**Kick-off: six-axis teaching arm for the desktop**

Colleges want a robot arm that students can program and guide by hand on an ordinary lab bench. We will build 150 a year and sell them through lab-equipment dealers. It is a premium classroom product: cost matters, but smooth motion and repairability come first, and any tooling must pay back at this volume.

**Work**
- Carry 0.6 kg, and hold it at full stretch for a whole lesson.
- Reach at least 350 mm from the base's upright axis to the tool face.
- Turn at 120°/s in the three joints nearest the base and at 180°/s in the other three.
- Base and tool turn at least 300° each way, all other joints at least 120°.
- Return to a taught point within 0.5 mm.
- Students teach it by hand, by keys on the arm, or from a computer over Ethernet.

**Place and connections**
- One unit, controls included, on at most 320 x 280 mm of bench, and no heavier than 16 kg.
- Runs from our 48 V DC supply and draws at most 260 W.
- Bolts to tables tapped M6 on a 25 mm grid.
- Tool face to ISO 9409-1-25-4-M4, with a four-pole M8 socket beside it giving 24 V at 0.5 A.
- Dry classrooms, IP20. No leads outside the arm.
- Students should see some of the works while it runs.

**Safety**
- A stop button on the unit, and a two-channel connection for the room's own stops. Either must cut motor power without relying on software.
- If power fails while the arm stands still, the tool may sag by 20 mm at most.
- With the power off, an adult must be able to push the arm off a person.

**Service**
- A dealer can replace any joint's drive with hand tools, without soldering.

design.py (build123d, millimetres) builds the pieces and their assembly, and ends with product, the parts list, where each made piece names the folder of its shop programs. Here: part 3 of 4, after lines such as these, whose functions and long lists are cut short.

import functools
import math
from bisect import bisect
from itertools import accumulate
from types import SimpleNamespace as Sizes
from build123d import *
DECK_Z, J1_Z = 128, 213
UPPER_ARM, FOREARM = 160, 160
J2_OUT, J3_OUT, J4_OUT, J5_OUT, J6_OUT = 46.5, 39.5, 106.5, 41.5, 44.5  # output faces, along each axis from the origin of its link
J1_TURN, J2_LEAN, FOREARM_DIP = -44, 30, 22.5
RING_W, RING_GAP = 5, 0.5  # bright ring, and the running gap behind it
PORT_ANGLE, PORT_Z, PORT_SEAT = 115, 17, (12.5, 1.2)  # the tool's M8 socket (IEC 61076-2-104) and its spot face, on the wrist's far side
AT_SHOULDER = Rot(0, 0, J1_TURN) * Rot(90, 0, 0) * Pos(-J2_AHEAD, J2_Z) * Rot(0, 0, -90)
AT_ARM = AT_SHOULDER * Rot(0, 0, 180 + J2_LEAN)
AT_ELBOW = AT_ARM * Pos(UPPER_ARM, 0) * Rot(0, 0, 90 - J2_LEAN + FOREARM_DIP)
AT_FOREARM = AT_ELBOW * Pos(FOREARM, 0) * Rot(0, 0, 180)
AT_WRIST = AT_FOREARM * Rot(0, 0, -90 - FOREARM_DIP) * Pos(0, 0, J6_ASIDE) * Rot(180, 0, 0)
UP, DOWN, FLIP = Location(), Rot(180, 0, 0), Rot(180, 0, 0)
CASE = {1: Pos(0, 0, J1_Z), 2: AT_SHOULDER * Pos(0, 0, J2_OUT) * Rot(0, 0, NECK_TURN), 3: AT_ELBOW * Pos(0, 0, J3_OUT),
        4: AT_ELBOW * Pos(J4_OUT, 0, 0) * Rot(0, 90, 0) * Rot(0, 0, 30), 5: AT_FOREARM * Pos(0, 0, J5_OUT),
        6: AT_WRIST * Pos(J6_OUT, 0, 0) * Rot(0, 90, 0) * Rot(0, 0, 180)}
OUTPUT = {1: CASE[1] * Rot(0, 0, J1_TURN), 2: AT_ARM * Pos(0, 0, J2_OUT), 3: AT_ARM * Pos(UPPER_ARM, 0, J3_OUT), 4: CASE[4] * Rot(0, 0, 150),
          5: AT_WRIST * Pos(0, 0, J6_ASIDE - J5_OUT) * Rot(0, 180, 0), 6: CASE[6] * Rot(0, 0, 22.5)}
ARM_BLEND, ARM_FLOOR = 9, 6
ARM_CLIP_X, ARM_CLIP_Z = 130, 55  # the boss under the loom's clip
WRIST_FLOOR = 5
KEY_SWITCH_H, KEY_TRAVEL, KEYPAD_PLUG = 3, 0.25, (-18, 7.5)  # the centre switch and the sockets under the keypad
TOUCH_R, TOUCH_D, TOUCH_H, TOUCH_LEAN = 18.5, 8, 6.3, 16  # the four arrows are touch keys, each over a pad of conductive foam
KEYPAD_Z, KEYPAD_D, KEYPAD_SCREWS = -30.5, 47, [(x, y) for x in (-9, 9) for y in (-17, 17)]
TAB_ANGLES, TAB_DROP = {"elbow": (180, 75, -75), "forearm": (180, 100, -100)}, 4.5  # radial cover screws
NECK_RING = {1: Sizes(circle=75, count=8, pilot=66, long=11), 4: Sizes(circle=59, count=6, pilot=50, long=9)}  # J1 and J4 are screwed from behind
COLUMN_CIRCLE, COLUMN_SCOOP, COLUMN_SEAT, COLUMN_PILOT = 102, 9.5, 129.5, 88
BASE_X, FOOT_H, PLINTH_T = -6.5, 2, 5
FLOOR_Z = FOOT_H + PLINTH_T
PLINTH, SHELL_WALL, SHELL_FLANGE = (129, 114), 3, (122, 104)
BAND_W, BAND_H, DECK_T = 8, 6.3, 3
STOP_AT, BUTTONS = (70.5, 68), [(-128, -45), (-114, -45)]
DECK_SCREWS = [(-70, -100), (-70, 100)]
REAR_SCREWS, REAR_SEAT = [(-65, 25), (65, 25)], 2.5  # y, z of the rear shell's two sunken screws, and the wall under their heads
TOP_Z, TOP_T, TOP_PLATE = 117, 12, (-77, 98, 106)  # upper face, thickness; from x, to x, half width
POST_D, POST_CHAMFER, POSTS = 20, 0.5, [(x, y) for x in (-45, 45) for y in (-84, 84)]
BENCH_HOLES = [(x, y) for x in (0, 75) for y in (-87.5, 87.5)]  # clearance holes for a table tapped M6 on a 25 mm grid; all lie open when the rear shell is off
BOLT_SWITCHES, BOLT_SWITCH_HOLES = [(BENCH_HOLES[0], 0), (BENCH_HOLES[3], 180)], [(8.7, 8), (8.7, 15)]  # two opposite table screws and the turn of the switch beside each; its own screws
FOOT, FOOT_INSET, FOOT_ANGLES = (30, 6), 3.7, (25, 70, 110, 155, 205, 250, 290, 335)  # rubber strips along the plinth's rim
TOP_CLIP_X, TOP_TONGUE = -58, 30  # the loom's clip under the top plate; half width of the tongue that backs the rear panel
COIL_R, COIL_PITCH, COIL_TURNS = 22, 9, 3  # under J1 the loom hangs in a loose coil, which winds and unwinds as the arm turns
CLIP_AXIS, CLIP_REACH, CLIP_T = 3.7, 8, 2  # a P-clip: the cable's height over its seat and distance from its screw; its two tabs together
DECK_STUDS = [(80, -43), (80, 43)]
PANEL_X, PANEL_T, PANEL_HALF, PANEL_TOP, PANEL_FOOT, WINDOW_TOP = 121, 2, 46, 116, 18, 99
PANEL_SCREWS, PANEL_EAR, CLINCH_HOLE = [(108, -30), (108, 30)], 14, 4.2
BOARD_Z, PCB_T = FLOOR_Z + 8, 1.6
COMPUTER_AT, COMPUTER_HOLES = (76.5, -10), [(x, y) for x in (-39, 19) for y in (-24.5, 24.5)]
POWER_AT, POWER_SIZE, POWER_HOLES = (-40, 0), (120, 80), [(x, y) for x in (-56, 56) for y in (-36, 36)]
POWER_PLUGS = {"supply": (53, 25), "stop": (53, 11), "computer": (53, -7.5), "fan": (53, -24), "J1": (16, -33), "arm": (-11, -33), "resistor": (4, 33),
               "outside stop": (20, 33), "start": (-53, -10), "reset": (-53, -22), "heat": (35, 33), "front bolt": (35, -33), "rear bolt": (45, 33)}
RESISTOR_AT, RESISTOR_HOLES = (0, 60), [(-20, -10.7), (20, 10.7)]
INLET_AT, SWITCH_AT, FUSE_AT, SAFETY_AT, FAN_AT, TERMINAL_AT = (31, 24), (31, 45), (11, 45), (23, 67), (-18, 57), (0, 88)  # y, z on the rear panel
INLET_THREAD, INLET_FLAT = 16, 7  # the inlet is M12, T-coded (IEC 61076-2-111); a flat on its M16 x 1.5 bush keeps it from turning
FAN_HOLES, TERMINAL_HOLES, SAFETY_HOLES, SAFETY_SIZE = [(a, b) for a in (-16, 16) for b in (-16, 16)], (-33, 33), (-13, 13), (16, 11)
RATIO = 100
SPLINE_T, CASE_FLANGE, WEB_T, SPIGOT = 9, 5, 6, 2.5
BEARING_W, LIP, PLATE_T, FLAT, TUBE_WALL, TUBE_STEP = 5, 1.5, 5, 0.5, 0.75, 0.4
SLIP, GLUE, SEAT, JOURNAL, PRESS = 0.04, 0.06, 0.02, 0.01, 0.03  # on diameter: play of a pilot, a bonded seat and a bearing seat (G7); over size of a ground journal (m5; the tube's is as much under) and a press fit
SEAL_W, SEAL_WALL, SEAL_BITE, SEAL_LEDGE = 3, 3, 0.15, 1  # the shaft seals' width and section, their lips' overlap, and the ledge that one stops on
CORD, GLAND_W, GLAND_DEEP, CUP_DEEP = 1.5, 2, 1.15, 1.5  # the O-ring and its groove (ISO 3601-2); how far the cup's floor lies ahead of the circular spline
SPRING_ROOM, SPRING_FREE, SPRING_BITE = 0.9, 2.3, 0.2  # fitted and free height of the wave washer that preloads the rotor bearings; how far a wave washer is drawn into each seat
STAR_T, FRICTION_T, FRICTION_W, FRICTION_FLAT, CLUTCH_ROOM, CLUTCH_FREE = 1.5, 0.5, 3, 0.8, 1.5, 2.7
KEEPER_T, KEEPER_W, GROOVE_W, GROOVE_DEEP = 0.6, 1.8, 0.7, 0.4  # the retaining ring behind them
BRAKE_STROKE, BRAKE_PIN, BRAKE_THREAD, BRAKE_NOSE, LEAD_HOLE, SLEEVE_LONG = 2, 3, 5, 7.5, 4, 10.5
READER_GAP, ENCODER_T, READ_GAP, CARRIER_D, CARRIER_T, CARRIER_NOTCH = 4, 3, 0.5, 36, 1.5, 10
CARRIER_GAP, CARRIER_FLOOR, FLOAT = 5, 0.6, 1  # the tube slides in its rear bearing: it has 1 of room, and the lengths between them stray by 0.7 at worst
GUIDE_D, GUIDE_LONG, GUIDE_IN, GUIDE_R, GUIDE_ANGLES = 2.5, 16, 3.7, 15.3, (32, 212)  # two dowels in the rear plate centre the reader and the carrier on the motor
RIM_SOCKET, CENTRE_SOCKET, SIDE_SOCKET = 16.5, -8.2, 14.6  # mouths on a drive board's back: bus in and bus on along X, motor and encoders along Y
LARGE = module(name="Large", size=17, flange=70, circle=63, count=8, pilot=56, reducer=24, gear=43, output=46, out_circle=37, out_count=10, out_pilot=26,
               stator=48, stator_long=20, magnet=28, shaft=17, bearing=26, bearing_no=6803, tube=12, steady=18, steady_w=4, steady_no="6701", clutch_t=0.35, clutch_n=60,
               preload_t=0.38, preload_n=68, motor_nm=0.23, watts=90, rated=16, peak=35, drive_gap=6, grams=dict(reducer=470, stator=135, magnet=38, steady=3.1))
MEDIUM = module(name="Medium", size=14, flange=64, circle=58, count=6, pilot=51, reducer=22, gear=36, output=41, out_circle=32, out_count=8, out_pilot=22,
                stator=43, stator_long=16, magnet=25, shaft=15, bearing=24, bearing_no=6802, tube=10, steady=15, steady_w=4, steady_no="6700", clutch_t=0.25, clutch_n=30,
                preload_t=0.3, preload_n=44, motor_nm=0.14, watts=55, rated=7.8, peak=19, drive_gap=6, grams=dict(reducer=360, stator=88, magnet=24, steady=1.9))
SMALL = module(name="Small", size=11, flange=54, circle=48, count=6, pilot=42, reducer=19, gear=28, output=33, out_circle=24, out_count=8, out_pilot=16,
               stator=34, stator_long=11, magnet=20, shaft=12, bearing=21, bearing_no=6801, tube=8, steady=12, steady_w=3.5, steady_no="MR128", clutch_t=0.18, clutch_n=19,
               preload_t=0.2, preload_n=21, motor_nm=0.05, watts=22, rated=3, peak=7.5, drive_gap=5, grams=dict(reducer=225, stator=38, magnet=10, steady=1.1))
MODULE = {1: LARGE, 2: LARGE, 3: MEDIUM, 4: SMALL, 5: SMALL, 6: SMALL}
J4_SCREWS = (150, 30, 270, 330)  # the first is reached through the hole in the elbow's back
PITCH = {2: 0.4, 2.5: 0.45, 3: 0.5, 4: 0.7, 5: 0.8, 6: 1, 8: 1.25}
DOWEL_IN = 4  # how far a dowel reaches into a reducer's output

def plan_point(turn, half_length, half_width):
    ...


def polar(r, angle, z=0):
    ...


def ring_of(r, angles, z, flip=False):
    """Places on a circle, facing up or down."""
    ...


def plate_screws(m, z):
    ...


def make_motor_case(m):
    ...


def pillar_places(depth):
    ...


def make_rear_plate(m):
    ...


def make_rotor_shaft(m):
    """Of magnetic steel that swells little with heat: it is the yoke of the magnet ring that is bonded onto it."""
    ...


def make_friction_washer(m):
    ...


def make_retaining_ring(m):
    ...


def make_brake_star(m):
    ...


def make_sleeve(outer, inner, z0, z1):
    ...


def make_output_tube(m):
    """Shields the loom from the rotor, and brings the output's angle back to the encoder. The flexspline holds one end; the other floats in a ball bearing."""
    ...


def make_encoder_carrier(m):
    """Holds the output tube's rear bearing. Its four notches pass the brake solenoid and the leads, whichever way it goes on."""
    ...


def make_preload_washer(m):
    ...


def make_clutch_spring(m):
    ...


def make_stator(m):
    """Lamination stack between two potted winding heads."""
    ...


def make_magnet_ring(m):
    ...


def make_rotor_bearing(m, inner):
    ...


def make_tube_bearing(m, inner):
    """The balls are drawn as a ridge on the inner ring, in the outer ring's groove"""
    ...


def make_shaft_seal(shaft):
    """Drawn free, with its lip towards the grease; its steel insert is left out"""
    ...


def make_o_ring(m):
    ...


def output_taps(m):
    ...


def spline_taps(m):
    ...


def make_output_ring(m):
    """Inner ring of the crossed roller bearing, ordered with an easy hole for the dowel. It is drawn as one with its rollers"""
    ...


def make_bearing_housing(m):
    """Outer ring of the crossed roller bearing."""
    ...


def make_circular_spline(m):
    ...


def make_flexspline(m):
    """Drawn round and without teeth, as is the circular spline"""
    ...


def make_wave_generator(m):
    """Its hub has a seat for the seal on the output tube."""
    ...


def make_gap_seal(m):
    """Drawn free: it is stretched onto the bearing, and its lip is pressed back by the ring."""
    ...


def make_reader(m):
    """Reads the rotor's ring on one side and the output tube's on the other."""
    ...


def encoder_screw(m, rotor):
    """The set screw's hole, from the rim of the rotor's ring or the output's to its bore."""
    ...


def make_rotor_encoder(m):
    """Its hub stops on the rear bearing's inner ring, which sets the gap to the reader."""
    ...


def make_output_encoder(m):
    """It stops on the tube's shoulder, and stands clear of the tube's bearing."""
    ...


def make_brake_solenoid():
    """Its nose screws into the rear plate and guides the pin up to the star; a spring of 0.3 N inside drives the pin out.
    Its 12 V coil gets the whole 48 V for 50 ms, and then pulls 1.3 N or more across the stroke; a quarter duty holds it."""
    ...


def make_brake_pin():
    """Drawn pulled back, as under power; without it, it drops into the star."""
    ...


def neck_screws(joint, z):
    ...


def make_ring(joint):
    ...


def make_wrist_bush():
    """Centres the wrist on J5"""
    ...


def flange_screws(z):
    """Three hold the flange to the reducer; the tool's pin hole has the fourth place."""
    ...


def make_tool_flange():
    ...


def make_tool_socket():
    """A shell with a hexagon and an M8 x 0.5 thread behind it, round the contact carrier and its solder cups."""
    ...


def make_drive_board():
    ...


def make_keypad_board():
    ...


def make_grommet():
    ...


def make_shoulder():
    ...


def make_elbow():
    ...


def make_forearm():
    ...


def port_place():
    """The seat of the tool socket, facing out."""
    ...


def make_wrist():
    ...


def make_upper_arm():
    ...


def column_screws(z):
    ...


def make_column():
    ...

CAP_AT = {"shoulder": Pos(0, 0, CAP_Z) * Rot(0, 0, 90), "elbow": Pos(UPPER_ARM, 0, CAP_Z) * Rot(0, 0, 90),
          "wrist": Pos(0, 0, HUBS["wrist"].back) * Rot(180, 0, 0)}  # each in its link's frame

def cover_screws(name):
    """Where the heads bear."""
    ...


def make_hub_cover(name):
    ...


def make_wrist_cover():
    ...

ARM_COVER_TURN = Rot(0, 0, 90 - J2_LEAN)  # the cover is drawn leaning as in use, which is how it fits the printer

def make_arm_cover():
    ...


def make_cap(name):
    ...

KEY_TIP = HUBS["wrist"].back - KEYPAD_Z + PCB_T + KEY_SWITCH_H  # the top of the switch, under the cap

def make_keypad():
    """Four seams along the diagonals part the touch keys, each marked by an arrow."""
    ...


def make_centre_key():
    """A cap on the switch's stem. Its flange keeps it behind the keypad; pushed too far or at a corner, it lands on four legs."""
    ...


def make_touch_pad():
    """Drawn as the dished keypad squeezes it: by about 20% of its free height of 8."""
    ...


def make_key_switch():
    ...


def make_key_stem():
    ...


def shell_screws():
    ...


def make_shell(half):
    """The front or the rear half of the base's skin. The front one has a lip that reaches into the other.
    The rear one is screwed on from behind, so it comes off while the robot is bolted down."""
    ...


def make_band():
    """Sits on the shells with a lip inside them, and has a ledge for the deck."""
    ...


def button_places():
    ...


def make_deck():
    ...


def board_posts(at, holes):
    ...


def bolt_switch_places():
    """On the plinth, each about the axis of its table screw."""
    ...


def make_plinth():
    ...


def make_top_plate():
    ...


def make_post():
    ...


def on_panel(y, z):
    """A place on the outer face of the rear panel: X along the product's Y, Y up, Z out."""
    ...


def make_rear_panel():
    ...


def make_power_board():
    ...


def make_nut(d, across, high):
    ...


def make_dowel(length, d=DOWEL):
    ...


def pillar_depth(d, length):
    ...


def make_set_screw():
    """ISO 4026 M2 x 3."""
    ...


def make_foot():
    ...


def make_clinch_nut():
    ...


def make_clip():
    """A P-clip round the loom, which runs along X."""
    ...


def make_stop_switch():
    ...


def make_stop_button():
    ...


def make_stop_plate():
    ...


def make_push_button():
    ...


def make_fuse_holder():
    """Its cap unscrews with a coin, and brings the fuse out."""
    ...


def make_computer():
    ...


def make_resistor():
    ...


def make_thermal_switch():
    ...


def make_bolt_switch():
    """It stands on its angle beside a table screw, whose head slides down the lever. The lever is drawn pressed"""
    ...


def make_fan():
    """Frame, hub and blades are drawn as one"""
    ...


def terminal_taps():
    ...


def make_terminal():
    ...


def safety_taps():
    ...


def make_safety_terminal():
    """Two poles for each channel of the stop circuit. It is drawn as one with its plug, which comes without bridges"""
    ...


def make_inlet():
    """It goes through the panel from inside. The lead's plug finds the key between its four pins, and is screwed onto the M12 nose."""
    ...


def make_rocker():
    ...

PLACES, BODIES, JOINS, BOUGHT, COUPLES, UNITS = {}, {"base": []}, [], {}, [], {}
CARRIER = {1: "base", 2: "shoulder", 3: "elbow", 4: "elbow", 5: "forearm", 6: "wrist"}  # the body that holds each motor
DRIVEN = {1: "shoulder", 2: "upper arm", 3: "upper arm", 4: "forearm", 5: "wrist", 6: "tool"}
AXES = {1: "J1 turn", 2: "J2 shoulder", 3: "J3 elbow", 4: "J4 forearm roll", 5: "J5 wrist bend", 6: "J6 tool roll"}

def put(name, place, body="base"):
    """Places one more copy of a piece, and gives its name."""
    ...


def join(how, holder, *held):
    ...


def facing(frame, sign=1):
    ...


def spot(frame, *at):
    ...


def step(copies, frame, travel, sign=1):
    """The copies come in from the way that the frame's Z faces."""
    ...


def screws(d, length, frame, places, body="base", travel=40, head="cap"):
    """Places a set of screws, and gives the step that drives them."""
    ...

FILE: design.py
def fit_module(j):
    """Builds one joint module on the bench. Only stator, magnet ring and lead sleeve are bonded; all behind the rear plate, and the reducer with the tube, come off by screws."""
    m, case, out, still, moved, rotor = MODULE[j], CASE[j], OUTPUT[j], CARRIER[j], DRIVEN[j], f"J{j} rotor"
    part = lambda name, body, frame=case: put(f"{m.name} {name}", frame, body)
    at = lambda depth: case * Pos(0, 0, -depth)
    rear = lambda copies, travel=70: step(copies, case, travel, -1)
    housing, plate, stator, reader, carrier = (part(name, still) for name in ("motor case", "rear plate", "stator", "encoder reader", "encoder carrier"))
    shaft, magnet, encoder, cam = (part(name, rotor) for name in ("rotor shaft", "magnet ring", "rotor encoder", "wave generator"))
    clutch = [part("clutch spring", rotor, at(m.magnet_end + CLUTCH_ROOM)), part("friction washer", rotor, at(m.star_at)), part("brake star", f"J{j} star", at(m.star_at + STAR_T)),
              part("friction washer", rotor, at(m.keeper_at)), part("retaining ring", rotor, at(m.keeper_at + KEEPER_T))]
    bearings = [[part("bearing outer", still, at(depth)), part("bearing inner", rotor, at(depth))] for depth in (m.stator_at, m.case_end - LIP + BEARING_W)]
    steady = [part(f"tube bearing {name}", body, at(m.steady_end)) for name, body in (("outer", still), ("inner", moved))]
    spline, outer = part("circular spline", still), part("roller bearing outer", still)
    ring, cup, tube, absolute = (part(name, moved, out) for name in ("roller bearing inner", "flexspline", "output tube", "output encoder"))
    washer = part("wave washer", still, at(m.stator_at - BEARING_W))
    shaft_seal, tube_seal = part("shaft seal", still, at(m.reducer - LIP + SEAL_W)), part("tube seal", rotor, at(m.hub_at + SEAL_W))
    o_ring = part("O-ring", still, at(m.reducer + GLAND_DEEP / 2))
    guides = [put("Dowel 2.5x16", case * p, still) for p in ring_of(GUIDE_R, GUIDE_ANGLES, GUIDE_IN - m.plate_end, flip=True)]
    brake = [put(name, case * Pos(m.brake_r, 0, -m.plate_end) * FLIP, body) for name, body in (("Brake solenoid", still), ("Brake pin", f"J{j} brake"))]
    sleeve = put("Lead sleeve", case * Pos(0, m.lead_r, -m.plate_end), still)
    dowel = put("Dowel 3x8", case * Pos(*polar(m.circle / 2, m.dowel_angle, -m.reducer - 8)), still)
    board, grommet = (put(name, at(m.board_at) * FLIP, still) for name in ("Drive board", "Grommet"))
    pillars = lambda long, depth: rear([put(f"Pillar M2x{long}", case * p, still) for p in pillar_places(depth)], 20)

    def set_screw(frame, body, seat):
        place = frame * encoder_screw(m, body == rotor).place * Pos(0, 0, seat / 2 + 3 - m.encoder_r)
        return step(put("Set screw M2x3", place, body), place, 20)

    join("glue", housing, stator)
    join("glue", shaft, magnet)
    join("snap", shaft, clutch[-1])
    join("press", housing, dowel, shaft_seal)
    join("press", cam, tube_seal)
    join("press", plate, *guides)
    join("glue", plate, sleeve)
    join("press", shaft, bearings[0][1], bearings[1][1], cam)  # both outer rings slide, and the wave washer preloads them
    join("press", tube, cup)
    join("press", carrier, steady[0])  # its inner ring slides on the tube
    UNITS[j] = {"outer": outer, "motor": [stator, magnet], "brake": brake, "clutch": clutch[1:3]}
    COUPLES.append({"follows": rotor, "drive": AXES[j], "ratio": RATIO if j == 3 else -RATIO, "between": [cam, cup], "unit": True})
    return {"group": f"J{j}", "steps": [
        {"put": [housing]}, rear(dowel, 45), rear(washer), rear(bearings[0]), rear(stator),
        {"group": rotor, "steps": [{"put": [shaft]}, rear(magnet), *(rear(copy, 25) for copy in clutch), rear(bearings[1], 20)]}, rear("@" + rotor),
        {"group": f"J{j} plate", "steps": [{"put": [plate]}, rear(guides, 10)]}, rear(f"@J{j} plate", 30), screws(2, 10, case, plate_screws(m, -m.plate_end), still, 30),
        rear(sleeve, 15), *(step(copy, case, 20) for copy in (shaft_seal, o_ring, cam, tube_seal)),
        {"group": f"J{j} reducer", "steps": [{"put": [spline, outer, ring, cup]}, rear(tube, 25)]}, step(f"@J{j} reducer", case, 90),
        screws(2.5, 12, case, ring_of(m.circle / 2, m.keep_angles, -m.spline_at), still),
        rear(encoder, 25), set_screw(case, rotor, m.nose), pillars(READER_GAP, m.plate_end), rear(reader, 20),
        rear(absolute, 20), set_screw(out, moved, m.tube - JOURNAL), rear(brake, 25), pillars(CARRIER_GAP, m.reader_end),
        {"group": f"J{j} carrier", "steps": [{"put": [carrier]}, step(steady, case, 10)]}, rear(f"@J{j} carrier", 15), pillars(m.drive_gap, m.carrier_at + CARRIER_T),
        {"group": f"J{j} board", "steps": [{"put": [board]}, rear(grommet, 10)]}, rear(f"@J{j} board", 15), screws(2, 5, case, pillar_places(m.board_at + PCB_T), still, 20)]}


def mount_module(j):
    """A module goes into its link from the output side, and is screwed to the web."""
    m = MODULE[j]
    return [step(f"@J{j}", CASE[j], 100), screws(3, 20, CASE[j], ring_of(m.circle / 2, m.front_angles, -m.spline_at), CARRIER[j], 50)]


def dress_output(j, name, dowel_long, frame=None):
    """The gap seal, and the ring, link or flange that lies on the output. Its dowels are pressed into it beforehand, on an anvil, so that the output bearing takes no press force."""
    m = MODULE[j]
    seal, piece = put(f"{m.name} gap seal", CASE[j], CARRIER[j]), put(name, frame or OUTPUT[j], DRIVEN[j])
    places = [(Pos(m.out_circle / 2, 0, -DOWEL_IN), -1)] + ([(Pos(NECK_RING[j].circle / 2, 0, 0.5), 1)] if j in NECK_RING else [])
    dowels = {put(f"Dowel 3x{dowel_long}", OUTPUT[j] * place, DRIVEN[j]): side for place, side in places}
    join("press", UNITS[j]["outer"], seal)  # it is stretched on by 2.5%
    join("press", piece, *dowels)
    return [step(seal, CASE[j], 20), {"group": f"J{j} output", "steps": [{"put": [piece]}, *(step(dowel, CASE[j], 20, side) for dowel, side in dowels.items())]},
            step(f"@J{j} output", CASE[j], 30)]


def output_screws(j, length, z, travel=40):
    m = MODULE[j]
    return screws(3, length, OUTPUT[j], ring_of(m.out_circle / 2, m.out_angles, z), DRIVEN[j], travel)


def fit_neck(j, link, frame, carrier, carrier_frame):
    """J1 and J4: the driven link is screwed to the ring from behind, then the carrying link goes over the module."""
    m = MODULE[j]
    seats = ring_of(m.circle / 2, J4_SCREWS if j == 4 else m.rear_angles, -m.web_at - WEB_T, flip=True)
    return [{"put": [f"@J{j}"]}, *dress_output(j, f"J{j} ring", 8), output_screws(j, 12, RING_W + SPIGOT),
            step(put(link, frame, DRIVEN[j]), CASE[j], 30), screws(2.5, 8, OUTPUT[j], neck_screws(j, 2.6), DRIVEN[j], 90),
            step(put(carrier, carrier_frame, CARRIER[j]), CASE[j], 100, -1), screws(3, 16, CASE[j], seats, CARRIER[j], 140)]


def close_hub(name, frame):
    places = cover_screws(name)
    cover = step(put(f"{name.capitalize()} cover", frame, name), frame, 70, -1)
    return [cover] + ([screws(2, 6, frame, [p], name, 15) for p in places] if name in TAB_ANGLES else [screws(2.5, 10, frame, places, name, 60)])


def fit_clip(frame, body):
    return [step(put("Cable clip", frame, body), frame, 20), screws(3, 6, frame, [Pos(0, CLIP_REACH, CLIP_T)], body)]


def fit_front_shell():
    shell, places = put("Front shell", UP), [Pos(x, y) * FLIP for x, y in shell_screws()]
    inserts = [put("Bonded insert M3", Pos(0, 0, FLOOR_Z) * p) for p in places]
    join("glue", shell, *inserts)
    return [{"group": "front", "steps": [{"put": [shell]}, step(inserts, DOWN, 15)]}, step("@front", on_panel(0, 0), 160, -1),
            screws(3, 10, Pos(0, 0, FOOT_H), places, head="sunk")]


def fit_rear_shell():
    rear = on_panel(0, 0)
    return [step(put("Rear shell", UP), rear, 160), screws(3, 10, rear, [Pos(y, z, REAR_SEAT) for y, z in REAR_SCREWS])]


def foot_place(angle):
    """Along the plinth's rim."""
    before, (x, y), after = (plan_point(math.radians(angle + a), *(half - FOOT_INSET for half in PLINTH)) for a in (-6, 0, 6))
    return Pos(x, y, FOOT_H) * Rot(0, 0, math.degrees(math.atan2(after[1] - before[1], after[0] - before[0])))


def fit_base():
    plinth, at = put("Plinth", UP), lambda spots, z: [Pos(x, y, z) for x, y in spots]
    below = lambda spots, z: [p * FLIP for p in at(spots, z)]
    feet = [put("Foot", foot_place(angle)) for angle in FOOT_ANGLES]
    seats = [put("Washer M6", p) for p in below(BENCH_HOLES, FOOT_H)]  # screwed down, it squeezes its feet by a fifth and stands on these
    join("glue", plinth, *feet, *seats)
    resistor, heat = put("Braking resistor", Pos(*RESISTOR_AT, FLOOR_Z)), put("Thermal switch", Pos(*RESISTOR_AT, FLOOR_Z + 15))
    join("glue", resistor, heat)
    pillars = board_posts(COMPUTER_AT, COMPUTER_HOLES) + board_posts(POWER_AT, POWER_HOLES)
    panel, rear = put("Rear panel", UP), on_panel(0, 0)
    rocker, fan_holes = put("Power switch", on_panel(*SWITCH_AT)), [Pos(FAN_AT[0] + y, FAN_AT[1] + z) for y, z in FAN_HOLES]
    join("snap", panel, rocker)
    inner = Pos(0, 0, -PANEL_T)
    nuts = [put("Clinch nut M3", on_panel(y, z) * inner * FLIP) for y, z in REAR_SCREWS]
    join("press", panel, *nuts)
    steps = [{"put": [plinth]}, step([put("Post", p) for p in at(POSTS, FLOOR_Z)], UP, 20), screws(5, 16, UP, below(POSTS, FOOT_H), head="sunk"),
             step([put("Pillar M2.5x8", p) for p in at(pillars, FLOOR_Z)], UP, 20),
             step(resistor, UP, 30), screws(3, 6, UP, at(board_posts(RESISTOR_AT, RESISTOR_HOLES), FLOOR_Z + 2)), step(heat, UP, 20),
             *(s for p in bolt_switch_places() for s in (step(put("Bolt switch", p), UP, 30), screws(3, 6, p, [Pos(x, y, 1.5) for x, y in BOLT_SWITCH_HOLES]))),
             {"group": "panel", "steps": [{"put": [panel]}, step(nuts, rear, 10, -1)]}, step("@panel", UP, 30),
             screws(3, 6, UP, at(PANEL_SCREWS, FLOOR_Z + PANEL_T), travel=110),
             {"put": [put("Computer", Pos(*COMPUTER_AT, BOARD_Z))], "path": [[-6, 0, 0], [0, 0, 110]]},
             step(put("Power board", Pos(*POWER_AT, BOARD_Z)), UP, 110), screws(2.5, 5, UP, at(pillars, BOARD_Z + PCB_T), travel=110),
             {"put": [put("Inlet", on_panel(*INLET_AT) * inner)], "path": [[-20, 0, 0], [0, 0, 110]]}, step(put("Inlet nut", on_panel(*INLET_AT)), rear, 25),
             step(put("Fuse holder", on_panel(*FUSE_AT)), rear, 35), {"put": [put("Button nut", on_panel(*FUSE_AT) * inner * FLIP)], "path": [[-35, 0, 0], [0, 0, 85]]},
             step(rocker, rear, 25), step(put("Fan", on_panel(*FAN_AT) * inner), UP, 90), screws(3, 16, rear, fan_holes, head="button"),
             {"put": [put("Nut M3", rear * p * inner * Pos(0, 0, -10) * FLIP) for p in fan_holes], "path": [[-15, 0, 0], [0, 0, 90]]},
             *(s for name, (y, z), holes in (("Safety terminal", SAFETY_AT, SAFETY_HOLES), ("Terminal", TERMINAL_AT, TERMINAL_HOLES))
               for s in ({"put": [put(name, on_panel(y, z) * inner)], "path": [[-15, 0, 0], [0, 0, 60]]}, screws(3, 6, rear, [Pos(y + a, z) for a in holes], head="button"))),
             {"group": "top plate", "steps": [{"put": [put("Top plate", UP)]}, *fit_clip(Pos(TOP_CLIP_X, -COIL_R, TOP_Z - TOP_T) * FLIP, "base")]},
             step("@top plate", UP, 30), screws(5, 20, UP, at(POSTS, TOP_Z), head="sunk"), *fit_front_shell()]
    deck, stop = put("Deck", UP), Pos(*STOP_AT, DECK_Z)
    inserts = [put("Insert M3", p) for p in below(DECK_STUDS, TOP_Z)]
    join("press", deck, *inserts)  # knurled, and melted in
    buttons = button_places()
    return steps + [
        step(put("Band", UP), UP, 70),
        {"group": "deck", "steps": [
            {"put": [deck]}, step(inserts, DOWN, 15), step(put("Stop plate", stop), UP, 10),
            step([put(name, stop * Pos(0, 0, 3.7)) for name in ("Stop switch", "Stop button")], UP, 50), step(put("Stop nut", stop * Pos(0, 0, -DECK_T) * FLIP), DOWN, 40),
            step([put("Push button", p) for p in buttons], buttons[0], 30), step([put("Button nut", p * Pos(0, 0, -DECK_T) * FLIP) for p in buttons], buttons[0], 25, -1)]},
        step("@deck", UP, 70), screws(3, 16, UP, at(DECK_SCREWS, DECK_Z - 1.2), head="button"), screws(3, 16, UP, below(DECK_STUDS, TOP_Z - TOP_T), travel=130),
        step(feet + seats, DOWN, 10)]


KEYPAD_AT = AT_WRIST * CAP_AT["wrist"]
KEYPAD_BOARD_AT = AT_WRIST * Pos(0, 0, KEYPAD_Z) * FLIP
TOUCH_SPOTS = [polar(TOUCH_R, 90 * k)[:2] for k in range(4)]


def close_wrist():
    cover, board, pad = (put(name, frame, "wrist") for name, frame in (("Wrist cover", AT_WRIST), ("Keypad board", KEYPAD_BOARD_AT), ("Keypad", KEYPAD_AT)))
    inserts = [put("Bonded insert M2", AT_WRIST * Pos(x, y, KEYPAD_Z) * FLIP, "wrist") for x, y in KEYPAD_SCREWS]
    switch, stem = (put(name, KEYPAD_BOARD_AT * Pos(0, 0, PCB_T), body) for name, body in (("Key switch", "wrist"), ("Key stem", "centre key")))
    foams = [put("Touch pad", KEYPAD_BOARD_AT * Pos(x, y, PCB_T) * Rot(0, 0, 90 * k), "wrist") for k, (x, y) in enumerate(TOUCH_SPOTS)]
    join("glue", cover, *inserts)
    join("solder", board, switch)
    join("glue", board, *foams)
    join("snap", cover, pad)
    join("glue", stem, "Centre key-1")
    return [{"group": "wrist cover", "steps": [{"put": [cover]}, step(inserts, KEYPAD_AT, 20)]}, step("@wrist cover", KEYPAD_AT, 50),
            screws(2.5, 10, AT_WRIST, cover_screws("wrist"), "wrist", 55),
            {"group": "keypad board", "steps": [{"put": [board]}, step([switch, stem], KEYPAD_AT, 10), step(foams, KEYPAD_AT, 10)]}, step("@keypad board", KEYPAD_AT, 20),
            screws(2, 5, AT_WRIST, [Pos(x, y, KEYPAD_Z - PCB_T) * FLIP for x, y in KEYPAD_SCREWS], "wrist", 20),
            step(put("Centre key", KEYPAD_AT, "centre key"), KEYPAD_AT, 20), step(pad, KEYPAD_AT, 20)]

def close_arm():
    cover = put("Upper arm cover", AT_ARM * ARM_COVER_TURN.inverse(), "upper arm")
    caps = [put(f"{name.capitalize()} cap", AT_ARM * CAP_AT[name], "upper arm") for name in ("shoulder", "elbow")]
    join("snap", cover, *caps)
    return [*fit_clip(AT_ARM * Pos(ARM_CLIP_X, 0, ARM_CLIP_Z), "upper arm"), step(cover, AT_ARM, 60), screws(2.5, 10, AT_ARM, cover_screws("arm"), "upper arm"), step(caps, AT_ARM, 20)]


def fit_robot():
    port, on_floor = AT_WRIST * port_place(), RING_W + ARM_FLOOR
    return [*fit_base(), *(fit_module(j) for j in MODULE),
            {"group": "column", "steps": fit_neck(1, "Shoulder", AT_SHOULDER, "Column", UP)}, step("@column", UP, 40),
            *({"put": screws(5, 20, UP, [p])["put"], "path": [[0, 0, 45], [3 * v for v in spot(p, 0, 0, -COLUMN_SEAT)]]} for p in column_screws(COLUMN_SEAT)),
            *mount_module(2), *dress_output(2, "J2 ring", 12), step(put("Upper arm", AT_ARM, "upper arm"), AT_ARM, 40), output_screws(2, 16, on_floor, 60),
            {"group": "elbow", "steps": [*fit_neck(4, "Forearm", AT_FOREARM, "Elbow", AT_ELBOW), *mount_module(3), *dress_output(3, "J3 ring", 12)]},
            step("@elbow", AT_ARM, 40, -1), output_screws(3, 16, on_floor, 60),
            *mount_module(5), step(put("Wrist bush", OUTPUT[5], "wrist"), CASE[5], 25), *dress_output(5, "Wrist", 8, AT_WRIST), output_screws(5, 10, WRIST_FLOOR, 75),
            *mount_module(6), *dress_output(6, "Tool flange", 8), screws(3, 12, OUTPUT[6], flange_screws(7), "tool"), step(put("Tool socket", port, "wrist"), port, 20),
            *close_hub("shoulder", AT_SHOULDER), *close_hub("elbow", AT_ELBOW), *close_hub("forearm", AT_FOREARM), *close_wrist(), *close_arm(),
            *fit_rear_shell()]


# ================================================================ cables
BUS_D, POWER_D, LOOM_PITCH, PHASE_D = 2.2, 1.3, 1.9, 1.4  # a four-core of AWG 28; the single wires and the motors' own are AWG 22


def on(body, frame, *points, bend=0):
    """Corners of a cable's way. bend: their radius, if it is more than the least."""
    return [Sizes(body=body, at=(frame * Pos(*p)).position, across=Plane(frame).y_dir, bend=bend) for p in points]


def in_case(j, *points):
    """Corners in a module's frame, given by their depth."""
    return on(CARRIER[j], CASE[j], *[(x, y, -depth) for x, y, depth in points])


def rounded(d, corners):
    """Corner, point and direction along a way whose corners are rounded with a little over three diameters."""
    ways = [(b.at - a.at).normalized() for a, b in zip(corners, corners[1:])]
    line = [(corners[0], corners[0].at, ways[0])]
    for c, come, go in zip(corners[1:], ways, ways[1:]):
        cut = max(max(3.1 * d, c.bend) * math.tan(math.radians(come.get_angle(go)) / 2), 1)
        line += [(c, c.at - come * cut, come), (c, c.at + go * cut, go)]
    return line + [(corners[-1], corners[-1].at, ways[-1])]


def drawn(d, finish, line):
    """A scrap of straight between two bends, or at an end, goes into the bend."""
    inner = [b for b, c in zip(line[1:], line[2:]) if min((b[1] - end[1]).length for end in (line[0], c)) > 0.7]
    return {"d": d, "finish": finish, "through": [[c.body, [round(v, 2) for v in p], [round(v, 4) for v in way]] for c, p, way in (line[0], *inner, line[-1])]}


def cable(d, finish, *corners):
    return drawn(d, finish, rounded(d, corners))


def loom(*corners):
    """The grey bus lead between the red and the black motor supply. The three lie loose, so that they wind round each other in a joint."""
    line, sides = rounded(BUS_D, corners), []
    for (before, _, come), (c, _, way) in zip(line[:1] + line, line):
        if not sides or before.body != c.body:
            side = (c.across - way * c.across.dot(way)).normalized()
            side *= -1 if sides and side.dot(sides[-1]) < 0 else 1
        elif come.cross(way).length > 0.001:
            side = side.rotate(Axis((0, 0, 0), come.cross(way)), come.get_angle(way))
        sides.append(side)
    beside = lambda by: [(c, p + side * by, way) for (c, p, way), side in zip(line, sides)]
    return [drawn(BUS_D, "grey plastic", line), drawn(POWER_D, "red plastic", beside(LOOM_PITCH)), drawn(POWER_D, "black plastic", beside(-LOOM_PITCH))]


def lane(j, over=3):
    """The depth at which cables run across the back of a drive board."""
    return MODULE[j].board_at + PCB_T + over


def module_cables():
    """None of these leaves its module: the brake's two leads, the motor's three, and the encoders' flat eight-core, 6.4 wide."""
    cables = []
    for j, m in MODULE.items():
        back = m.carrier_at - 0.8
        for side, colour in ((1, "red plastic"), (-1, "black plastic")):
            x = m.brake_r + 0.6 * side
            cables.append(cable(1, colour, *in_case(j, (x, -4.5, back), (x - 1, -8.2, back), (x - 1, -8.2, m.reader_end))))
        for pole, angle in ((1, 30), (0, 270), (-1, 150)):
            x, y, _ = polar(0.85, angle)
            cables.append(cable(PHASE_D, "orange plastic", *in_case(j, (x, m.lead_r + y, m.stator_end), (x, m.lead_r + y, m.plate_end + 3), (2 * pole, 19.2, m.board_at - 5),
                                                                    (2 * pole, 19.2, lane(j, 2)), (2 * pole, SIDE_SOCKET, lane(j, 2)))))
        cables.append(cable(0.8, "grey plastic", *in_case(j, (0, -18.6, m.reader_end), (0, -18.6, lane(j, 1.8)), (0, -SIDE_SOCKET, lane(j, 1.8)))))
    return cables


def plug(name, z, aside=0):
    x, y = (a + b for a, b in zip(POWER_AT, POWER_PLUGS[name]))
    return on("base", Rot(0, 0, 90), (y, -x - aside, z), (y, -x - aside, BOARD_Z + PCB_T))


def harness():
    at = lambda *points, bend=0: on("base", UP, *points, bend=bend)
    rim = lambda j, r: in_case(j, (r, 0, lane(j)), (RIM_SOCKET, 0, lane(j)))
    centre = lambda j: in_case(j, (CENTRE_SOCKET, 0, lane(j)), (0, 0, lane(j)))
    under, over, (x, y), keypad = TOP_Z - TOP_T - CLIP_AXIS, ARM_CLIP_Z + CLIP_AXIS, KEYPAD_PLUG, KEYPAD_Z + 1.8
    quarters = 4 * COIL_TURNS - 1
    coil = [polar(COIL_R * math.sqrt(2), 90 * k - 45, under - COIL_PITCH * k / 4) for k in range(quarters)]
    low, behind = coil[-1][2] - COIL_PITCH / 2, J6_OUT - lane(6, 3.5)
    return [*loom(*plug("J1", 36)[::-1], *at((33, 0, 62)), *rim(1, 33)),
            *loom(*plug("arm", 50)[::-1], *at((TOP_CLIP_X - 15, -COIL_R, 80), (TOP_CLIP_X - 15, -COIL_R, under)), *at(*coil[:-1], bend=COIL_R - 0.5), *at(coil[-1], bend=11),
                  *at((-COIL_R, 0, low), (0, 0, low)), *on("shoulder", OUTPUT[1], (0, 0, 24)), *rim(2, 36)),
            *loom(*centre(2), *on("upper arm", AT_ARM, (0, 0, 84), (24, 0, 84), (38, 0, 64), (52, 0, 62), (75, 0, over - 1), (ARM_CLIP_X - 8, 0, over), (ARM_CLIP_X + 8, 0, over),
                                  (UPPER_ARM - 16, 0, 80), (UPPER_ARM, 0, 80)), *centre(3)[::-1]),
            *loom(*rim(3, 28)[::-1], *rim(4, 26)),
            *loom(*centre(4), *on("forearm", AT_FOREARM, (26, 0, 0)), *rim(5, 26)),
            *loom(*centre(5), *on("wrist", AT_WRIST, (0, 0, 23.5)), *rim(6, 23.5)),
            cable(BUS_D, "grey plastic", *on("wrist", AT_WRIST, (behind, 1, CENTRE_SOCKET), (behind, 1, 4), (behind, -13, 4), (behind, -13, -14), (behind, -y, keypad), (x, -y, keypad))),
            cable(POWER_D, "black plastic", *on("wrist", AT_WRIST, (behind, 4, CENTRE_SOCKET), (behind, 4, 2), (behind, 13, 2), (behind, 13, -10), (behind, 0, keypad), (x, 0, keypad))),
            cable(2, "blue plastic", *on("wrist", AT_WRIST, (x, y, keypad), (-28.3, y, keypad), (-20, 18, -19), polar(26, PORT_ANGLE, -6), polar(26, PORT_ANGLE, PORT_Z - 2.3)))]


def base_cables():
    at = lambda *points: on("base", UP, *points)
    (jy, jz), (sy, sz), (fy, fz), (by, bz), (rx, ry) = INLET_AT, SWITCH_AT, FUSE_AT, SAFETY_AT, RESISTOR_AT
    inlet, switch, header = PANEL_X - PANEL_T - 10, PANEL_X - 17, (COMPUTER_AT[1] + 24.5, BOARD_Z + 10)
    wire = lambda colour, *corners: cable(2, colour + " plastic", *corners)
    return [wire("red", *at((inlet, jy - 2, jz), (82, jy - 2, jz), (82, fy, fz), (PANEL_X - 28, fy, fz))),
            wire("red", *at((PANEL_X - 25, fy + 5, fz), (PANEL_X - 25, sy - 2, sz), (switch, sy - 2, sz))),
            wire("red", *at((switch, sy + 2, sz), (70, sy + 2, sz)), *plug("supply", sz, -2)),
            wire("black", *at((inlet, jy + 2, jz), (85, jy + 4, jz), (60, jy, 38)), *plug("supply", 38, 2)),
            cable(3, "yellow plastic", *at((*STOP_AT, DECK_Z - 32.3), (*STOP_AT, 56)), *plug("stop", 56)),
            cable(3, "black rubber", *at((50, header[0], header[1]), (50, header[0], 40)), *plug("computer", 40)),
            cable(1.2, "grey plastic", *at((PANEL_X - PANEL_T - 14, 10, TERMINAL_AT[1]), (68, header[0], TERMINAL_AT[1]), (68, header[0], header[1]))),
            *(wire(colour, *at((PANEL_X - PANEL_T - 10, FAN_AT[0], FAN_AT[1] + aside), (90, FAN_AT[0], FAN_AT[1] + aside), (60, -24, 36 + aside)), *plug("fan", 36 + aside, -aside))
              for colour, aside in (("red", 1.2), ("black", -1.2))),
            wire("white", *at((rx - 33, ry, FLOOR_Z + 8), (rx - 44, ry, FLOOR_Z + 8), (rx - 44, ry, 40)), *plug("resistor", 40, -2)),
            wire("white", *at((rx + 33, ry, FLOOR_Z + 8), (rx + 44, ry, FLOOR_Z + 8), (rx + 44, ry, 46)), *plug("resistor", 46, 2)),
            cable(3, "yellow plastic", *at((PANEL_X - PANEL_T - 10, by, bz), (60, by, bz)), *plug("outside stop", bz)),
            wire("yellow", *at((rx - 5, ry, FLOOR_Z + 19), (rx - 5, ry, 36)), *plug("heat", 36)),
            *(wire("yellow", *on("base", p, (0, 16, 6.5), (0, 27, 6.5), (0, 27, 23)), *plug(name, FLOOR_Z + 23))
              for p, name in zip(bolt_switch_places(), ("front bolt", "rear bolt"))),
            *(wire("green", *on("base", p, (0, 0, -20), (0, 0, -30)), *plug(name, z)) for p, name, z in zip(button_places(), ("start", "reset"), (45, 55)))]


# ================================================================ pieces
WHITE, TEAL, PALE, STEEL = "white paint", "#3f8d9b plastic", "#cfd3da paint", "bright steel"


def made(name, material, finish, **more):
    return {name: {"folder": name.lower().replace(" ", "_"), "material": material, "finish": finish, **more}}


def thread(d, start, end, male=False, pitch=None):
    return {"male": male, "d": d, "pitch": pitch or PITCH[d], "from": list(start), "to": list(end)}


def tapped(holes):
    return [thread(h.d, spot(h.place, 0, 0, 0), spot(h.place, 0, 0, -h.depth)) for h in holes]


def unit(name, finish, material, grams, *threads):
    return {"bought": name, "finish": finish, "material": material, "grams": grams, **({"threads": list(threads)} if threads else {})}


def module_pieces(m):
    reducer = f"hollow strain wave reducer with crossed roller bearing, size {m.size}, {RATIO}:1"
    motor = f"frameless brushless motor {m.stator} x {m.stator_long}, 48 V {m.watts} W, {m.motor_nm} N m"
    encoder = f"dual magnetic ring encoder for a {m.tube} mm tube, 17 bit, 3.3 V"
    steady = lambda share: unit(f"ball bearing {m.steady_no}, {m.tube} x {m.steady} x {m.steady_w:g}", STEEL, "bearing steel 100Cr6", round(share * m.grams["steady"], 2))
    springy = lambda name, grams: unit(name, "blackened steel", "spring steel", grams) | {"flexible": True}
    gear = lambda share, finish, *threads: unit(reducer, finish, "bearing steel 100Cr6", round(share * m.grams["reducer"]), *threads)
    bought = {"circular spline": gear(0.4, STEEL, *tapped(spline_taps(m))), "roller bearing outer": gear(0.16, "blackened steel"),
              "roller bearing inner": gear(0.27, STEEL, *tapped(output_taps(m))), "flexspline": gear(0.07, STEEL), "wave generator": gear(0.1, "brass"),
              "stator": unit(motor, "copper", "electrical steel M270-35A", m.grams["stator"]), "magnet ring": unit(motor, "nickel", "neodymium", m.grams["magnet"]),
              "bearing outer": {"bought": f"BEARING {m.bearing_no}"}, "bearing inner": {"bought": f"BEARING {m.bearing_no}"},
              "tube bearing outer": steady(0.7), "tube bearing inner": steady(0.3), "encoder reader": unit(encoder, "green plastic", "FR4", 4),
              **{name: unit(encoder, "blackened steel", "steel", 4, *tapped([encoder_screw(m, name[0] == "r")])) for name in ("rotor encoder", "output encoder")},
              "wave washer": springy(f"wave spring washer for a {m.bearing} mm bearing, {SPRING_FREE} high, {m.preload_n} N at {SPRING_ROOM}", round(0.05 * m.bearing * m.preload_t, 1)),
              "retaining ring": springy(f"retaining ring for a {m.seat} mm shaft, {KEEPER_T} thick", 0.5),
              "clutch spring": springy(f"wave spring washer for a {m.seat} mm shaft, {CLUTCH_FREE} high, {m.clutch_n} N at {CLUTCH_ROOM}", round(1.3 * m.clutch_t, 1)),
              **{name: unit(f"rotary shaft lip seal {d} x {d + 2 * SEAL_WALL} x {SEAL_W}, for grease", "black rubber", "rubber NBR", round(0.08 * d, 1))
                 for name, d in (("shaft seal", m.shaft), ("tube seal", m.land))},
              "O-ring": {"bought": f"ORING {m.o_ring}x{CORD}", "material": "rubber NBR"}, "gap seal": unit(f"V-ring seal {m.case:g}", "black rubber", "rubber NBR", 2)}
    own = (("aluminium 6061-T6", "aluminium", ("motor case", "rear plate", "encoder carrier")), ("stainless steel 420", "stainless steel", ("rotor shaft",)),
           ("stainless steel 303", "stainless steel", ("output tube",)), ("spring steel", "blackened steel", ("brake star",)), ("phosphor bronze", "bronze", ("friction washer",)))
    pieces = {f"{m.name} {name}": entry for name, entry in bought.items()}
    for material, finish, names in own:
        for name in names:
            pieces |= made(f"{m.name} {name}", material, finish)
    return pieces


def pillar(d, length):
    return unit(f"brass standoff M{d} x {length}, male and female", "brass", "brass C360", round(0.045 * d * length, 1),
                thread(d, (0, 0, 0), (0, 0, -4), male=True), thread(d, (0, 0, length), (0, 0, length - pillar_depth(d, length))))


def bonded_insert(d, length):
    return unit(f"grooved brass bush M{d} x {length} for bonding", "brass", "brass C360", round(0.015 * d * length, 2), thread(d, (0, 0, 0), (0, 0, -length)))


def all_pieces():
    brake, stop = "pin brake solenoid with a hardened 3 mm pin, spring applied, 72 ohm, for pulses of 48 V, held at 2 W", "emergency stop button 16 mm, 30 mm head, 2 NC contacts, 48 V 3 A"
    key, pieces = "tactile switch 5.2 x 5.2 x 3, 12 V 50 mA", {}
    for material, finish, names in (
            ("aluminium A356", WHITE, ("Column", "Shoulder", "Upper arm", "Elbow", "Forearm", "Wrist")),
            ("resin", TEAL, ("Shoulder cover", "Upper arm cover", "Elbow cover", "Forearm cover", "Wrist cover")),
            ("PA12", PALE, ("Shoulder cap", "Elbow cap", "Keypad", "Centre key")), ("resin", WHITE, ("Front shell", "Rear shell")),
            ("PA12", "#8aa6ae paint", ("Deck",)), ("PA12", "chrome", ("Band",)),
            ("aluminium 6061-T6", "chrome", ("J1 ring", "J2 ring", "J3 ring", "J4 ring")), ("aluminium 6061-T6", "aluminium", ("Tool flange", "Wrist bush")),
            ("mild steel S235", "black paint", ("Plinth",)), ("mild steel S235", "zinc steel", ("Top plate",)), ("free-cutting steel 11SMnPb30", "zinc steel", ("Post",)),
            ("aluminium 5052-H32", "dark grey paint", ("Rear panel",)), ("FR4", "green plastic", ("Drive board", "Power board", "Keypad board"))):
        for name in names:
            pieces |= made(name, material, finish)
    for m in (LARGE, MEDIUM, SMALL):
        pieces |= module_pieces(m)
    return pieces | BOUGHT | {
        "Brake solenoid": unit(brake, "nickel", "steel", 5, thread(BRAKE_THREAD, (0, 0, 0), (0, 0, -BRAKE_NOSE), male=True)), "Brake pin": unit(brake, STEEL, "steel", 1),
        "Dowel 2.5x16": {"bought": "ISO2338 2.5x16"}, "Clinch nut M3": {"bought": "CLINCH M3"},
        "Dowel 3x8": {"bought": "ISO2338 3x8"}, "Dowel 3x12": {"bought": "ISO2338 3x12"}, "Nut M3": {"bought": "ISO4032 M3"},
        "Set screw M2x3": {"bought": "ISO4026 M2x3"}, "Washer M6": {"bought": "ISO7089 M6"}, "Grommet": unit("split grommet 7 x 9 x 1.6", "black rubber", "silicone", 0.1),
        "Insert M3": {"bought": "INSERT M3x6"}, "Bonded insert M3": bonded_insert(3, 6), "Bonded insert M2": bonded_insert(2, 4),
        "Foot": unit("self-adhesive rubber foot 30 x 6 x 2", "black rubber", "rubber", 0.4), "Cable clip": unit("nylon P-clip for 5.5 mm cable, M3", "black plastic", "PA6", 0.3),
        "Pillar M2x4": pillar(2, READER_GAP), "Pillar M2x5": pillar(2, CARRIER_GAP), "Pillar M2x6": pillar(2, LARGE.drive_gap), "Pillar M2.5x8": pillar(2.5, BOARD_Z - FLOOR_Z),
        "Stop switch": unit(stop, "black plastic", "PA6", 14, thread(16, (0, 0, 0), (0, 0, -14), True, 1)), "Stop button": unit(stop, "#c9232c plastic", "PA6", 6),
        "Stop plate": unit("yellow legend plate 46 mm for a 16 mm stop button", "#c8c232 plastic", "ABS", 6),
        "Stop nut": unit("panel nut M16 x 1", "nickel", "brass C360", 3, thread(16, (0, 0, 0), (0, 0, 3), pitch=1)),
        "Push button": unit("metal push button 12 mm, 1 NO, 48 V 1 A", "stainless steel", "stainless steel 304", 9, thread(12, (0, 0, 0), (0, 0, -10), True, 1)),
        "Button nut": unit("panel nut M12 x 1", "nickel", "brass C360", 1.5, thread(12, (0, 0, 0), (0, 0, 2.5), pitch=1)),
        "Computer": unit("single-board computer 85 x 56 with CAN, Ethernet, USB and heat sink, 5 V 10 W", "green plastic", "FR4", 75),
        "Thermal switch": unit("bimetal thermal switch 16 x 7 x 4, 1 NC, opens at 90 C, 48 V 0.5 A", "black plastic", "PBT-GF30", 1),
        "Bolt switch": unit("subminiature lever switch on its mounting angle, 1 NO, 48 V 0.1 A", "black plastic", "PA6", 4),
        "Braking resistor": unit("aluminium-clad resistor 33 ohm 50 W", "brass", "aluminium", 32), "Fan": unit("fan 40 x 10, 5 V 0.8 W", "black plastic", "PBT-GF30", 14),
        "Terminal": unit("isolated I/O module with 2 x 16 terminals, I2C, for an outside 24 V at 0.5 A an output", "green plastic", "PA6", 28, *tapped(terminal_taps())),
        "Safety terminal": unit("pluggable feed-through terminal, 4 poles at 3.81, 160 V 8 A, without bridges", "green plastic", "PA6", 8, *tapped(safety_taps())),
        "Inlet": unit("M12 T-coded power connector for a panel, screw locking, 63 V DC 12 A", "nickel", "brass C360", 15, thread(INLET_THREAD, (0, 0, 0), (0, 0, 6), True, 1.5)),
        "Inlet nut": unit("panel nut M16 x 1.5", "nickel", "brass C360", 3, thread(INLET_THREAD, (0, 0, 0), (0, 0, 3), pitch=1.5)),
        "Power switch": unit("snap-in rocker switch 21 x 15, 48 V 6 A", "black plastic", "PA6", 4),
        "Tool socket": unit("M8 panel socket, 4 poles, 30 V 2 A", "nickel", "brass C360", 4, thread(8, (0, 0, 0), (0, 0, -5), True, 0.5)),
        "Fuse holder": unit("panel fuse holder with a slow 6 A fuse 5 x 20", "black plastic", "PA6", 7, thread(12, (0, 0, 0), (0, 0, -10), True, 1)),
        "Key switch": unit(key, "nickel", "PA6", 0.06), "Key stem": unit(key, "brass", "brass C360", 0.08),
        "Touch pad": unit("conductive foam pad 8 x 8, self-adhesive", "grey plastic", "foam", 0.03),
        "Lead sleeve": unit(f"glass-epoxy tube 4 x 3.2, {SLEEVE_LONG} long", "green plastic", "FR4", 0.1)}


def all_joints():
    """Ranges count from the pose as drawn. There are no hard stops: the controller keeps to them, and keeps the forearm off base and shoulder."""
    bend = 90 - J2_LEAN + FOREARM_DIP
    travel = {1: (360, J1_TURN), 2: (135, J2_LEAN), 3: (154, bend), 4: (160, 0), 5: (173, 90 - FOREARM_DIP), 6: (360, 0)}  # to each side, and where it stands
    chain = ("base", "shoulder", "upper arm", "elbow", "forearm", "wrist", "tool")
    hinge = lambda j: {"type": "hinge", "at": spot(CASE[j], 0, 0, 0), "axis": facing(CASE[j])}
    return [*({"name": AXES[j], "on": chain[j - 1], "moves": chain[j], **hinge(j), "range": [-half - now, half - now]} for j, (half, now) in travel.items()),
            *({"name": f"J{j} rotor", "on": CARRIER[j], "moves": f"J{j} rotor", **hinge(j)} for j in MODULE),
            *({"name": f"J{j} star", "on": f"J{j} rotor", "moves": f"J{j} star", **hinge(j), "holds_by": UNITS[j]["clutch"]} for j in MODULE),
            *({"name": f"J{j} brake", "type": "slide", "on": CARRIER[j], "moves": f"J{j} brake", "at": spot(CASE[j], m.brake_r, 0, -m.plate_end),
               "axis": facing(CASE[j]), "range": [0, BRAKE_STROKE], "holds_by": UNITS[j]["brake"]} for j, m in MODULE.items()),
            {"name": "centre key", "type": "slide", "on": "wrist", "moves": "centre key", "at": spot(KEYPAD_AT, 0, 0, KEY_TIP), "axis": facing(KEYPAD_AT, -1),
             "range": [0, KEY_TRAVEL], "holds_by": "hand"}]


def all_stops():
    return [*({"joint": f"J{j} brake", "at": at, "between": UNITS[j]["brake"]} for j in MODULE for at in (0, BRAKE_STROKE)),
            *({"joint": "centre key", "at": at, "between": ["Key stem-1", "Key switch-1"]} for at in (0, KEY_TRAVEL))]


def all_drives():
    return [{"joint": AXES[j], "by": UNITS[j]["motor"], "rated": m.rated, "peak": m.peak, "speed": 120 if j < 4 else 180, "brake": True} for j, m in MODULE.items()]


def pose(*angles, seconds=1.2):
    return {"move": dict(zip(AXES.values(), angles)), "seconds": seconds}


def copies(name, piece):
    return [place * piece for place in PLACES[name]]


if __name__ == "__main__":
    order = fit_robot()
    assembly = Compound(children=[
        *copies("Plinth", make_plinth()),  # Plinth
        *copies("Front shell", make_shell("front")),  # Front shell
        *copies("Rear shell", make_shell("rear")),  # Rear shell
        *copies("Band", make_band()),  # Band
        *copies("Deck", make_deck()),  # Deck
        *copies("Top plate", make_top_plate()),  # Top plate
        *copies("Post", make_post()),  # Post
        *copies("Rear panel", make_rear_panel()),  # Rear panel
        *copies("Column", make_column()),  # Column
        *copies("Shoulder", make_shoulder()),  # Shoulder
        *copies("Upper arm", make_upper_arm()),  # Upper arm
        *copies("Elbow", make_elbow()),  # Elbow
        *copies("Forearm", make_forearm()),  # Forearm
        *copies("Wrist", make_wrist()),  # Wrist
        *copies("Shoulder cover", make_hub_cover("shoulder")),  # Shoulder cover
        *copies("Elbow cover", make_hub_cover("elbow")),  # Elbow cover
        *copies("Forearm cover", make_hub_cover("forearm")),  # Forearm cover
        *copies("Upper arm cover", make_arm_cover()),  # Upper arm cover
        *copies("Wrist cover", make_wrist_cover()),  # Wrist cover
        *copies("Shoulder cap", make_cap("shoulder")),  # Shoulder cap
        *copies("Elbow cap", make_cap("elbow")),  # Elbow cap
        *copies("Keypad", make_keypad()),  # Keypad
        *copies("Centre key", make_centre_key()),  # Centre key
        *copies("J1 ring", make_ring(1)),  # J1 ring
        *copies("J2 ring", make_ring(2)),  # J2 ring
        *copies("J3 ring", make_ring(3)),  # J3 ring
        *copies("J4 ring", make_ring(4)),  # J4 ring
        *copies("Wrist bush", make_wrist_bush()),  # Wrist bush
        *copies("Tool flange", make_tool_flange()),  # Tool flange
        *copies("Drive board", make_drive_board()),  # Drive board
        *copies("Power board", make_power_board()),  # Power board
        *copies("Keypad board", make_keypad_board()),  # Keypad board
        *copies("Large motor case", make_motor_case(LARGE)),  # Large motor case
        *copies("Large rear plate", make_rear_plate(LARGE)),  # Large rear plate
        *copies("Large rotor shaft", make_rotor_shaft(LARGE)),  # Large rotor shaft
        *copies("Large brake star", make_brake_star(LARGE)),  # Large brake star
        *copies("Large output tube", make_output_tube(LARGE)),  # Large output tube
        *copies("Large stator", make_stator(LARGE)),  # Large stator
        *copies("Large magnet ring", make_magnet_ring(LARGE)),  # Large magnet ring
        *copies("Large circular spline", make_circular_spline(LARGE)),  # Large circular spline
        *copies("Large flexspline", make_flexspline(LARGE)),  # Large flexspline
        *copies("Large wave generator", make_wave_generator(LARGE)),  # Large wave generator
        *copies("Large roller bearing outer", make_bearing_housing(LARGE)),  # Large roller bearing outer
        *copies("Large roller bearing inner", make_output_ring(LARGE)),  # Large roller bearing inner
        *copies("Large encoder reader", make_reader(LARGE)),  # Large encoder reader
        *copies("Large rotor encoder", make_rotor_encoder(LARGE)),  # Large rotor encoder
        *copies("Large output encoder", make_output_encoder(LARGE)),  # Large output encoder
        *copies("Large gap seal", make_gap_seal(LARGE)),  # Large gap seal
        *copies("Large shaft seal", make_shaft_seal(LARGE.shaft)),  # Large shaft seal
        *copies("Large tube seal", make_shaft_seal(LARGE.land)),  # Large tube seal
        *copies("Large O-ring", make_o_ring(LARGE)),  # Large O-ring
        *copies("Large wave washer", make_preload_washer(LARGE)),  # Large wave washer
        *copies("Large bearing outer", make_rotor_bearing(LARGE, inner=False)),  # Large bearing outer
        *copies("Large bearing inner", make_rotor_bearing(LARGE, inner=True)),  # Large bearing inner
        *copies("Large tube bearing outer", make_tube_bearing(LARGE, inner=False)),  # Large tube bearing outer
        *copies("Large tube bearing inner", make_tube_bearing(LARGE, inner=True)),  # Large tube bearing inner
        *copies("Large encoder carrier", make_encoder_carrier(LARGE)),  # Large encoder carrier
        *copies("Large friction washer", make_friction_washer(LARGE)),  # Large friction washer
        *copies("Large clutch spring", make_clutch_spring(LARGE)),  # Large clutch spring
        *copies("Large retaining ring", make_retaining_ring(LARGE)),  # Large retaining ring
        *copies("Medium motor case", make_motor_case(MEDIUM)),  # Medium motor case
        *copies("Medium rear plate", make_rear_plate(MEDIUM)),  # Medium rear plate
        *copies("Medium rotor shaft", make_rotor_shaft(MEDIUM)),  # Medium rotor shaft
        *copies("Medium brake star", make_brake_star(MEDIUM)),  # Medium brake star
        *copies("Medium output tube", make_output_tube(MEDIUM)),  # Medium output tube
        *copies("Medium stator", make_stator(MEDIUM)),  # Medium stator
        *copies("Medium magnet ring", make_magnet_ring(MEDIUM)),  # Medium magnet ring
        *copies("Medium circular spline", make_circular_spline(MEDIUM)),  # Medium circular spline
        *copies("Medium flexspline", make_flexspline(MEDIUM)),  # Medium flexspline
        *copies("Medium wave generator", make_wave_generator(MEDIUM)),  # Medium wave generator
        *copies("Medium roller bearing outer", make_bearing_housing(MEDIUM)),  # Medium roller bearing outer
        *copies("Medium roller bearing inner", make_output_ring(MEDIUM)),  # Medium roller bearing inner
        *copies("Medium encoder reader", make_reader(MEDIUM)),  # Medium encoder reader
        *copies("Medium rotor encoder", make_rotor_encoder(MEDIUM)),  # Medium rotor encoder
        *copies("Medium output encoder", make_output_encoder(MEDIUM)),  # Medium output encoder
        *copies("Medium gap seal", make_gap_seal(MEDIUM)),  # Medium gap seal
        *copies("Medium shaft seal", make_shaft_seal(MEDIUM.shaft)),  # Medium shaft seal
        *copies("Medium tube seal", make_shaft_seal(MEDIUM.land)),  # Medium tube seal
        *copies("Medium O-ring", make_o_ring(MEDIUM)),  # Medium O-ring
        *copies("Medium wave washer", make_preload_washer(MEDIUM)),  # Medium wave washer
        *copies("Medium bearing outer", make_rotor_bearing(MEDIUM, inner=False)),  # Medium bearing outer
        *copies("Medium bearing inner", make_rotor_bearing(MEDIUM, inner=True)),  # Medium bearing inner
        *copies("Medium tube bearing outer", make_tube_bearing(MEDIUM, inner=False)),  # Medium tube bearing outer
        *copies("Medium tube bearing inner", make_tube_bearing(MEDIUM, inner=True)),  # Medium tube bearing inner
        *copies("Medium encoder carrier", make_encoder_carrier(MEDIUM)),  # Medium encoder carrier
        *copies("Medium friction washer", make_friction_washer(MEDIUM)),  # Medium friction washer
        *copies("Medium clutch spring", make_clutch_spring(MEDIUM)),  # Medium clutch spring
        *copies("Medium retaining ring", make_retaining_ring(MEDIUM)),  # Medium retaining ring
        *copies("Small motor case", make_motor_case(SMALL)),  # Small motor case
        *copies("Small rear plate", make_rear_plate(SMALL)),  # Small rear plate
        *copies("Small rotor shaft", make_rotor_shaft(SMALL)),  # Small rotor shaft
        *copies("Small brake star", make_brake_star(SMALL)),  # Small brake star
        *copies("Small output tube", make_output_tube(SMALL)),  # Small output tube
        *copies("Small stator", make_stator(SMALL)),  # Small stator
        *copies("Small magnet ring", make_magnet_ring(SMALL)),  # Small magnet ring
        *copies("Small circular spline", make_circular_spline(SMALL)),  # Small circular spline
        *copies("Small flexspline", make_flexspline(SMALL)),  # Small flexspline
        *copies("Small wave generator", make_wave_generator(SMALL)),  # Small wave generator
        *copies("Small roller bearing outer", make_bearing_housing(SMALL)),  # Small roller bearing outer
        *copies("Small roller bearing inner", make_output_ring(SMALL)),  # Small roller bearing inner
        *copies("Small encoder reader", make_reader(SMALL)),  # Small encoder reader
        *copies("Small rotor encoder", make_rotor_encoder(SMALL)),  # Small rotor encoder
        *copies("Small output encoder", make_output_encoder(SMALL)),  # Small output encoder
        *copies("Small gap seal", make_gap_seal(SMALL)),  # Small gap seal
        *copies("Small shaft seal", make_shaft_seal(SMALL.shaft)),  # Small shaft seal
        *copies("Small tube seal", make_shaft_seal(SMALL.land)),  # Small tube seal
        *copies("Small O-ring", make_o_ring(SMALL)),  # Small O-ring
        *copies("Small wave washer", make_preload_washer(SMALL)),  # Small wave washer
        *copies("Small bearing outer", make_rotor_bearing(SMALL, inner=False)),  # Small bearing outer
        *copies("Small bearing inner", make_rotor_bearing(SMALL, inner=True)),  # Small bearing inner
        *copies("Small tube bearing outer", make_tube_bearing(SMALL, inner=False)),  # Small tube bearing outer
        *copies("Small tube bearing inner", make_tube_bearing(SMALL, inner=True)),  # Small tube bearing inner
        *copies("Small encoder carrier", make_encoder_carrier(SMALL)),  # Small encoder carrier
        *copies("Small friction washer", make_friction_washer(SMALL)),  # Small friction washer
        *copies("Small clutch spring", make_clutch_spring(SMALL)),  # Small clutch spring
        *copies("Small retaining ring", make_retaining_ring(SMALL)),  # Small retaining ring
        *copies("Brake solenoid", make_brake_solenoid()),  # Brake solenoid
        *copies("Brake pin", make_brake_pin()),  # Brake pin
        *copies("Stop switch", make_stop_switch()),  # Stop switch
        *copies("Stop button", make_stop_button()),  # Stop button
        *copies("Stop plate", make_stop_plate()),  # Stop plate
        *copies("Stop nut", make_nut(16, 19, 3)),  # Stop nut
        *copies("Push button", make_push_button()),  # Push button
        *copies("Button nut", make_nut(12, 14, 2.5)),  # Button nut
        *copies("Computer", make_computer()),  # Computer
        *copies("Braking resistor", make_resistor()),  # Braking resistor
        *copies("Thermal switch", make_thermal_switch()),  # Thermal switch
        *copies("Bolt switch", make_bolt_switch()),  # Bolt switch
        *copies("Fan", make_fan()),  # Fan
        *copies("Terminal", make_terminal()),  # Terminal
        *copies("Safety terminal", make_safety_terminal()),  # Safety terminal
        *copies("Inlet", make_inlet()),  # Inlet
        *copies("Inlet nut", make_nut(INLET_THREAD, 19, 3)),  # Inlet nut
        *copies("Power switch", make_rocker()),  # Power switch
        *copies("Tool socket", make_tool_socket()),  # Tool socket
        *copies("Key switch", make_key_switch()),  # Key switch
        *copies("Key stem", make_key_stem()),  # Key stem
        *copies("Lead sleeve", make_sleeve(LEAD_HOLE - GLUE, 3.2, 0, SLEEVE_LONG)),  # Lead sleeve
        *copies("Grommet", make_grommet()),  # Grommet

        *copies("Fuse holder", make_fuse_holder()),  # Fuse holder
        *copies("Foot", make_foot()),  # Foot
        *copies("Cable clip", make_clip()),  # Cable clip
        *copies("Touch pad", make_touch_pad()),  # Touch pad
        *copies("Insert M3", make_sleeve(4, 3, -6, 0)),  # Insert M3
        *copies("Bonded insert M3", make_sleeve(4, 3, -6, 0)),  # Bonded insert M3
        *copies("Bonded insert M2", make_sleeve(3, 2, -4, 0)),  # Bonded insert M2
        *copies("Nut M3", make_nut(3, 5.5, 2.4)),  # Nut M3
        *copies("Clinch nut M3", make_clinch_nut()),  # Clinch nut M3
        *copies("Dowel 2.5x16", make_dowel(GUIDE_LONG, GUIDE_D)),  # Dowel 2.5x16
        *copies("Dowel 3x8", make_dowel(8)),  # Dowel 3x8
        *copies("Dowel 3x12", make_dowel(12)),  # Dowel 3x12
        *copies("Washer M6", make_sleeve(12, 6.4, 0, 1.6)),  # Washer M6
        *copies("Set screw M2x3", make_set_screw()),  # Set screw M2x3
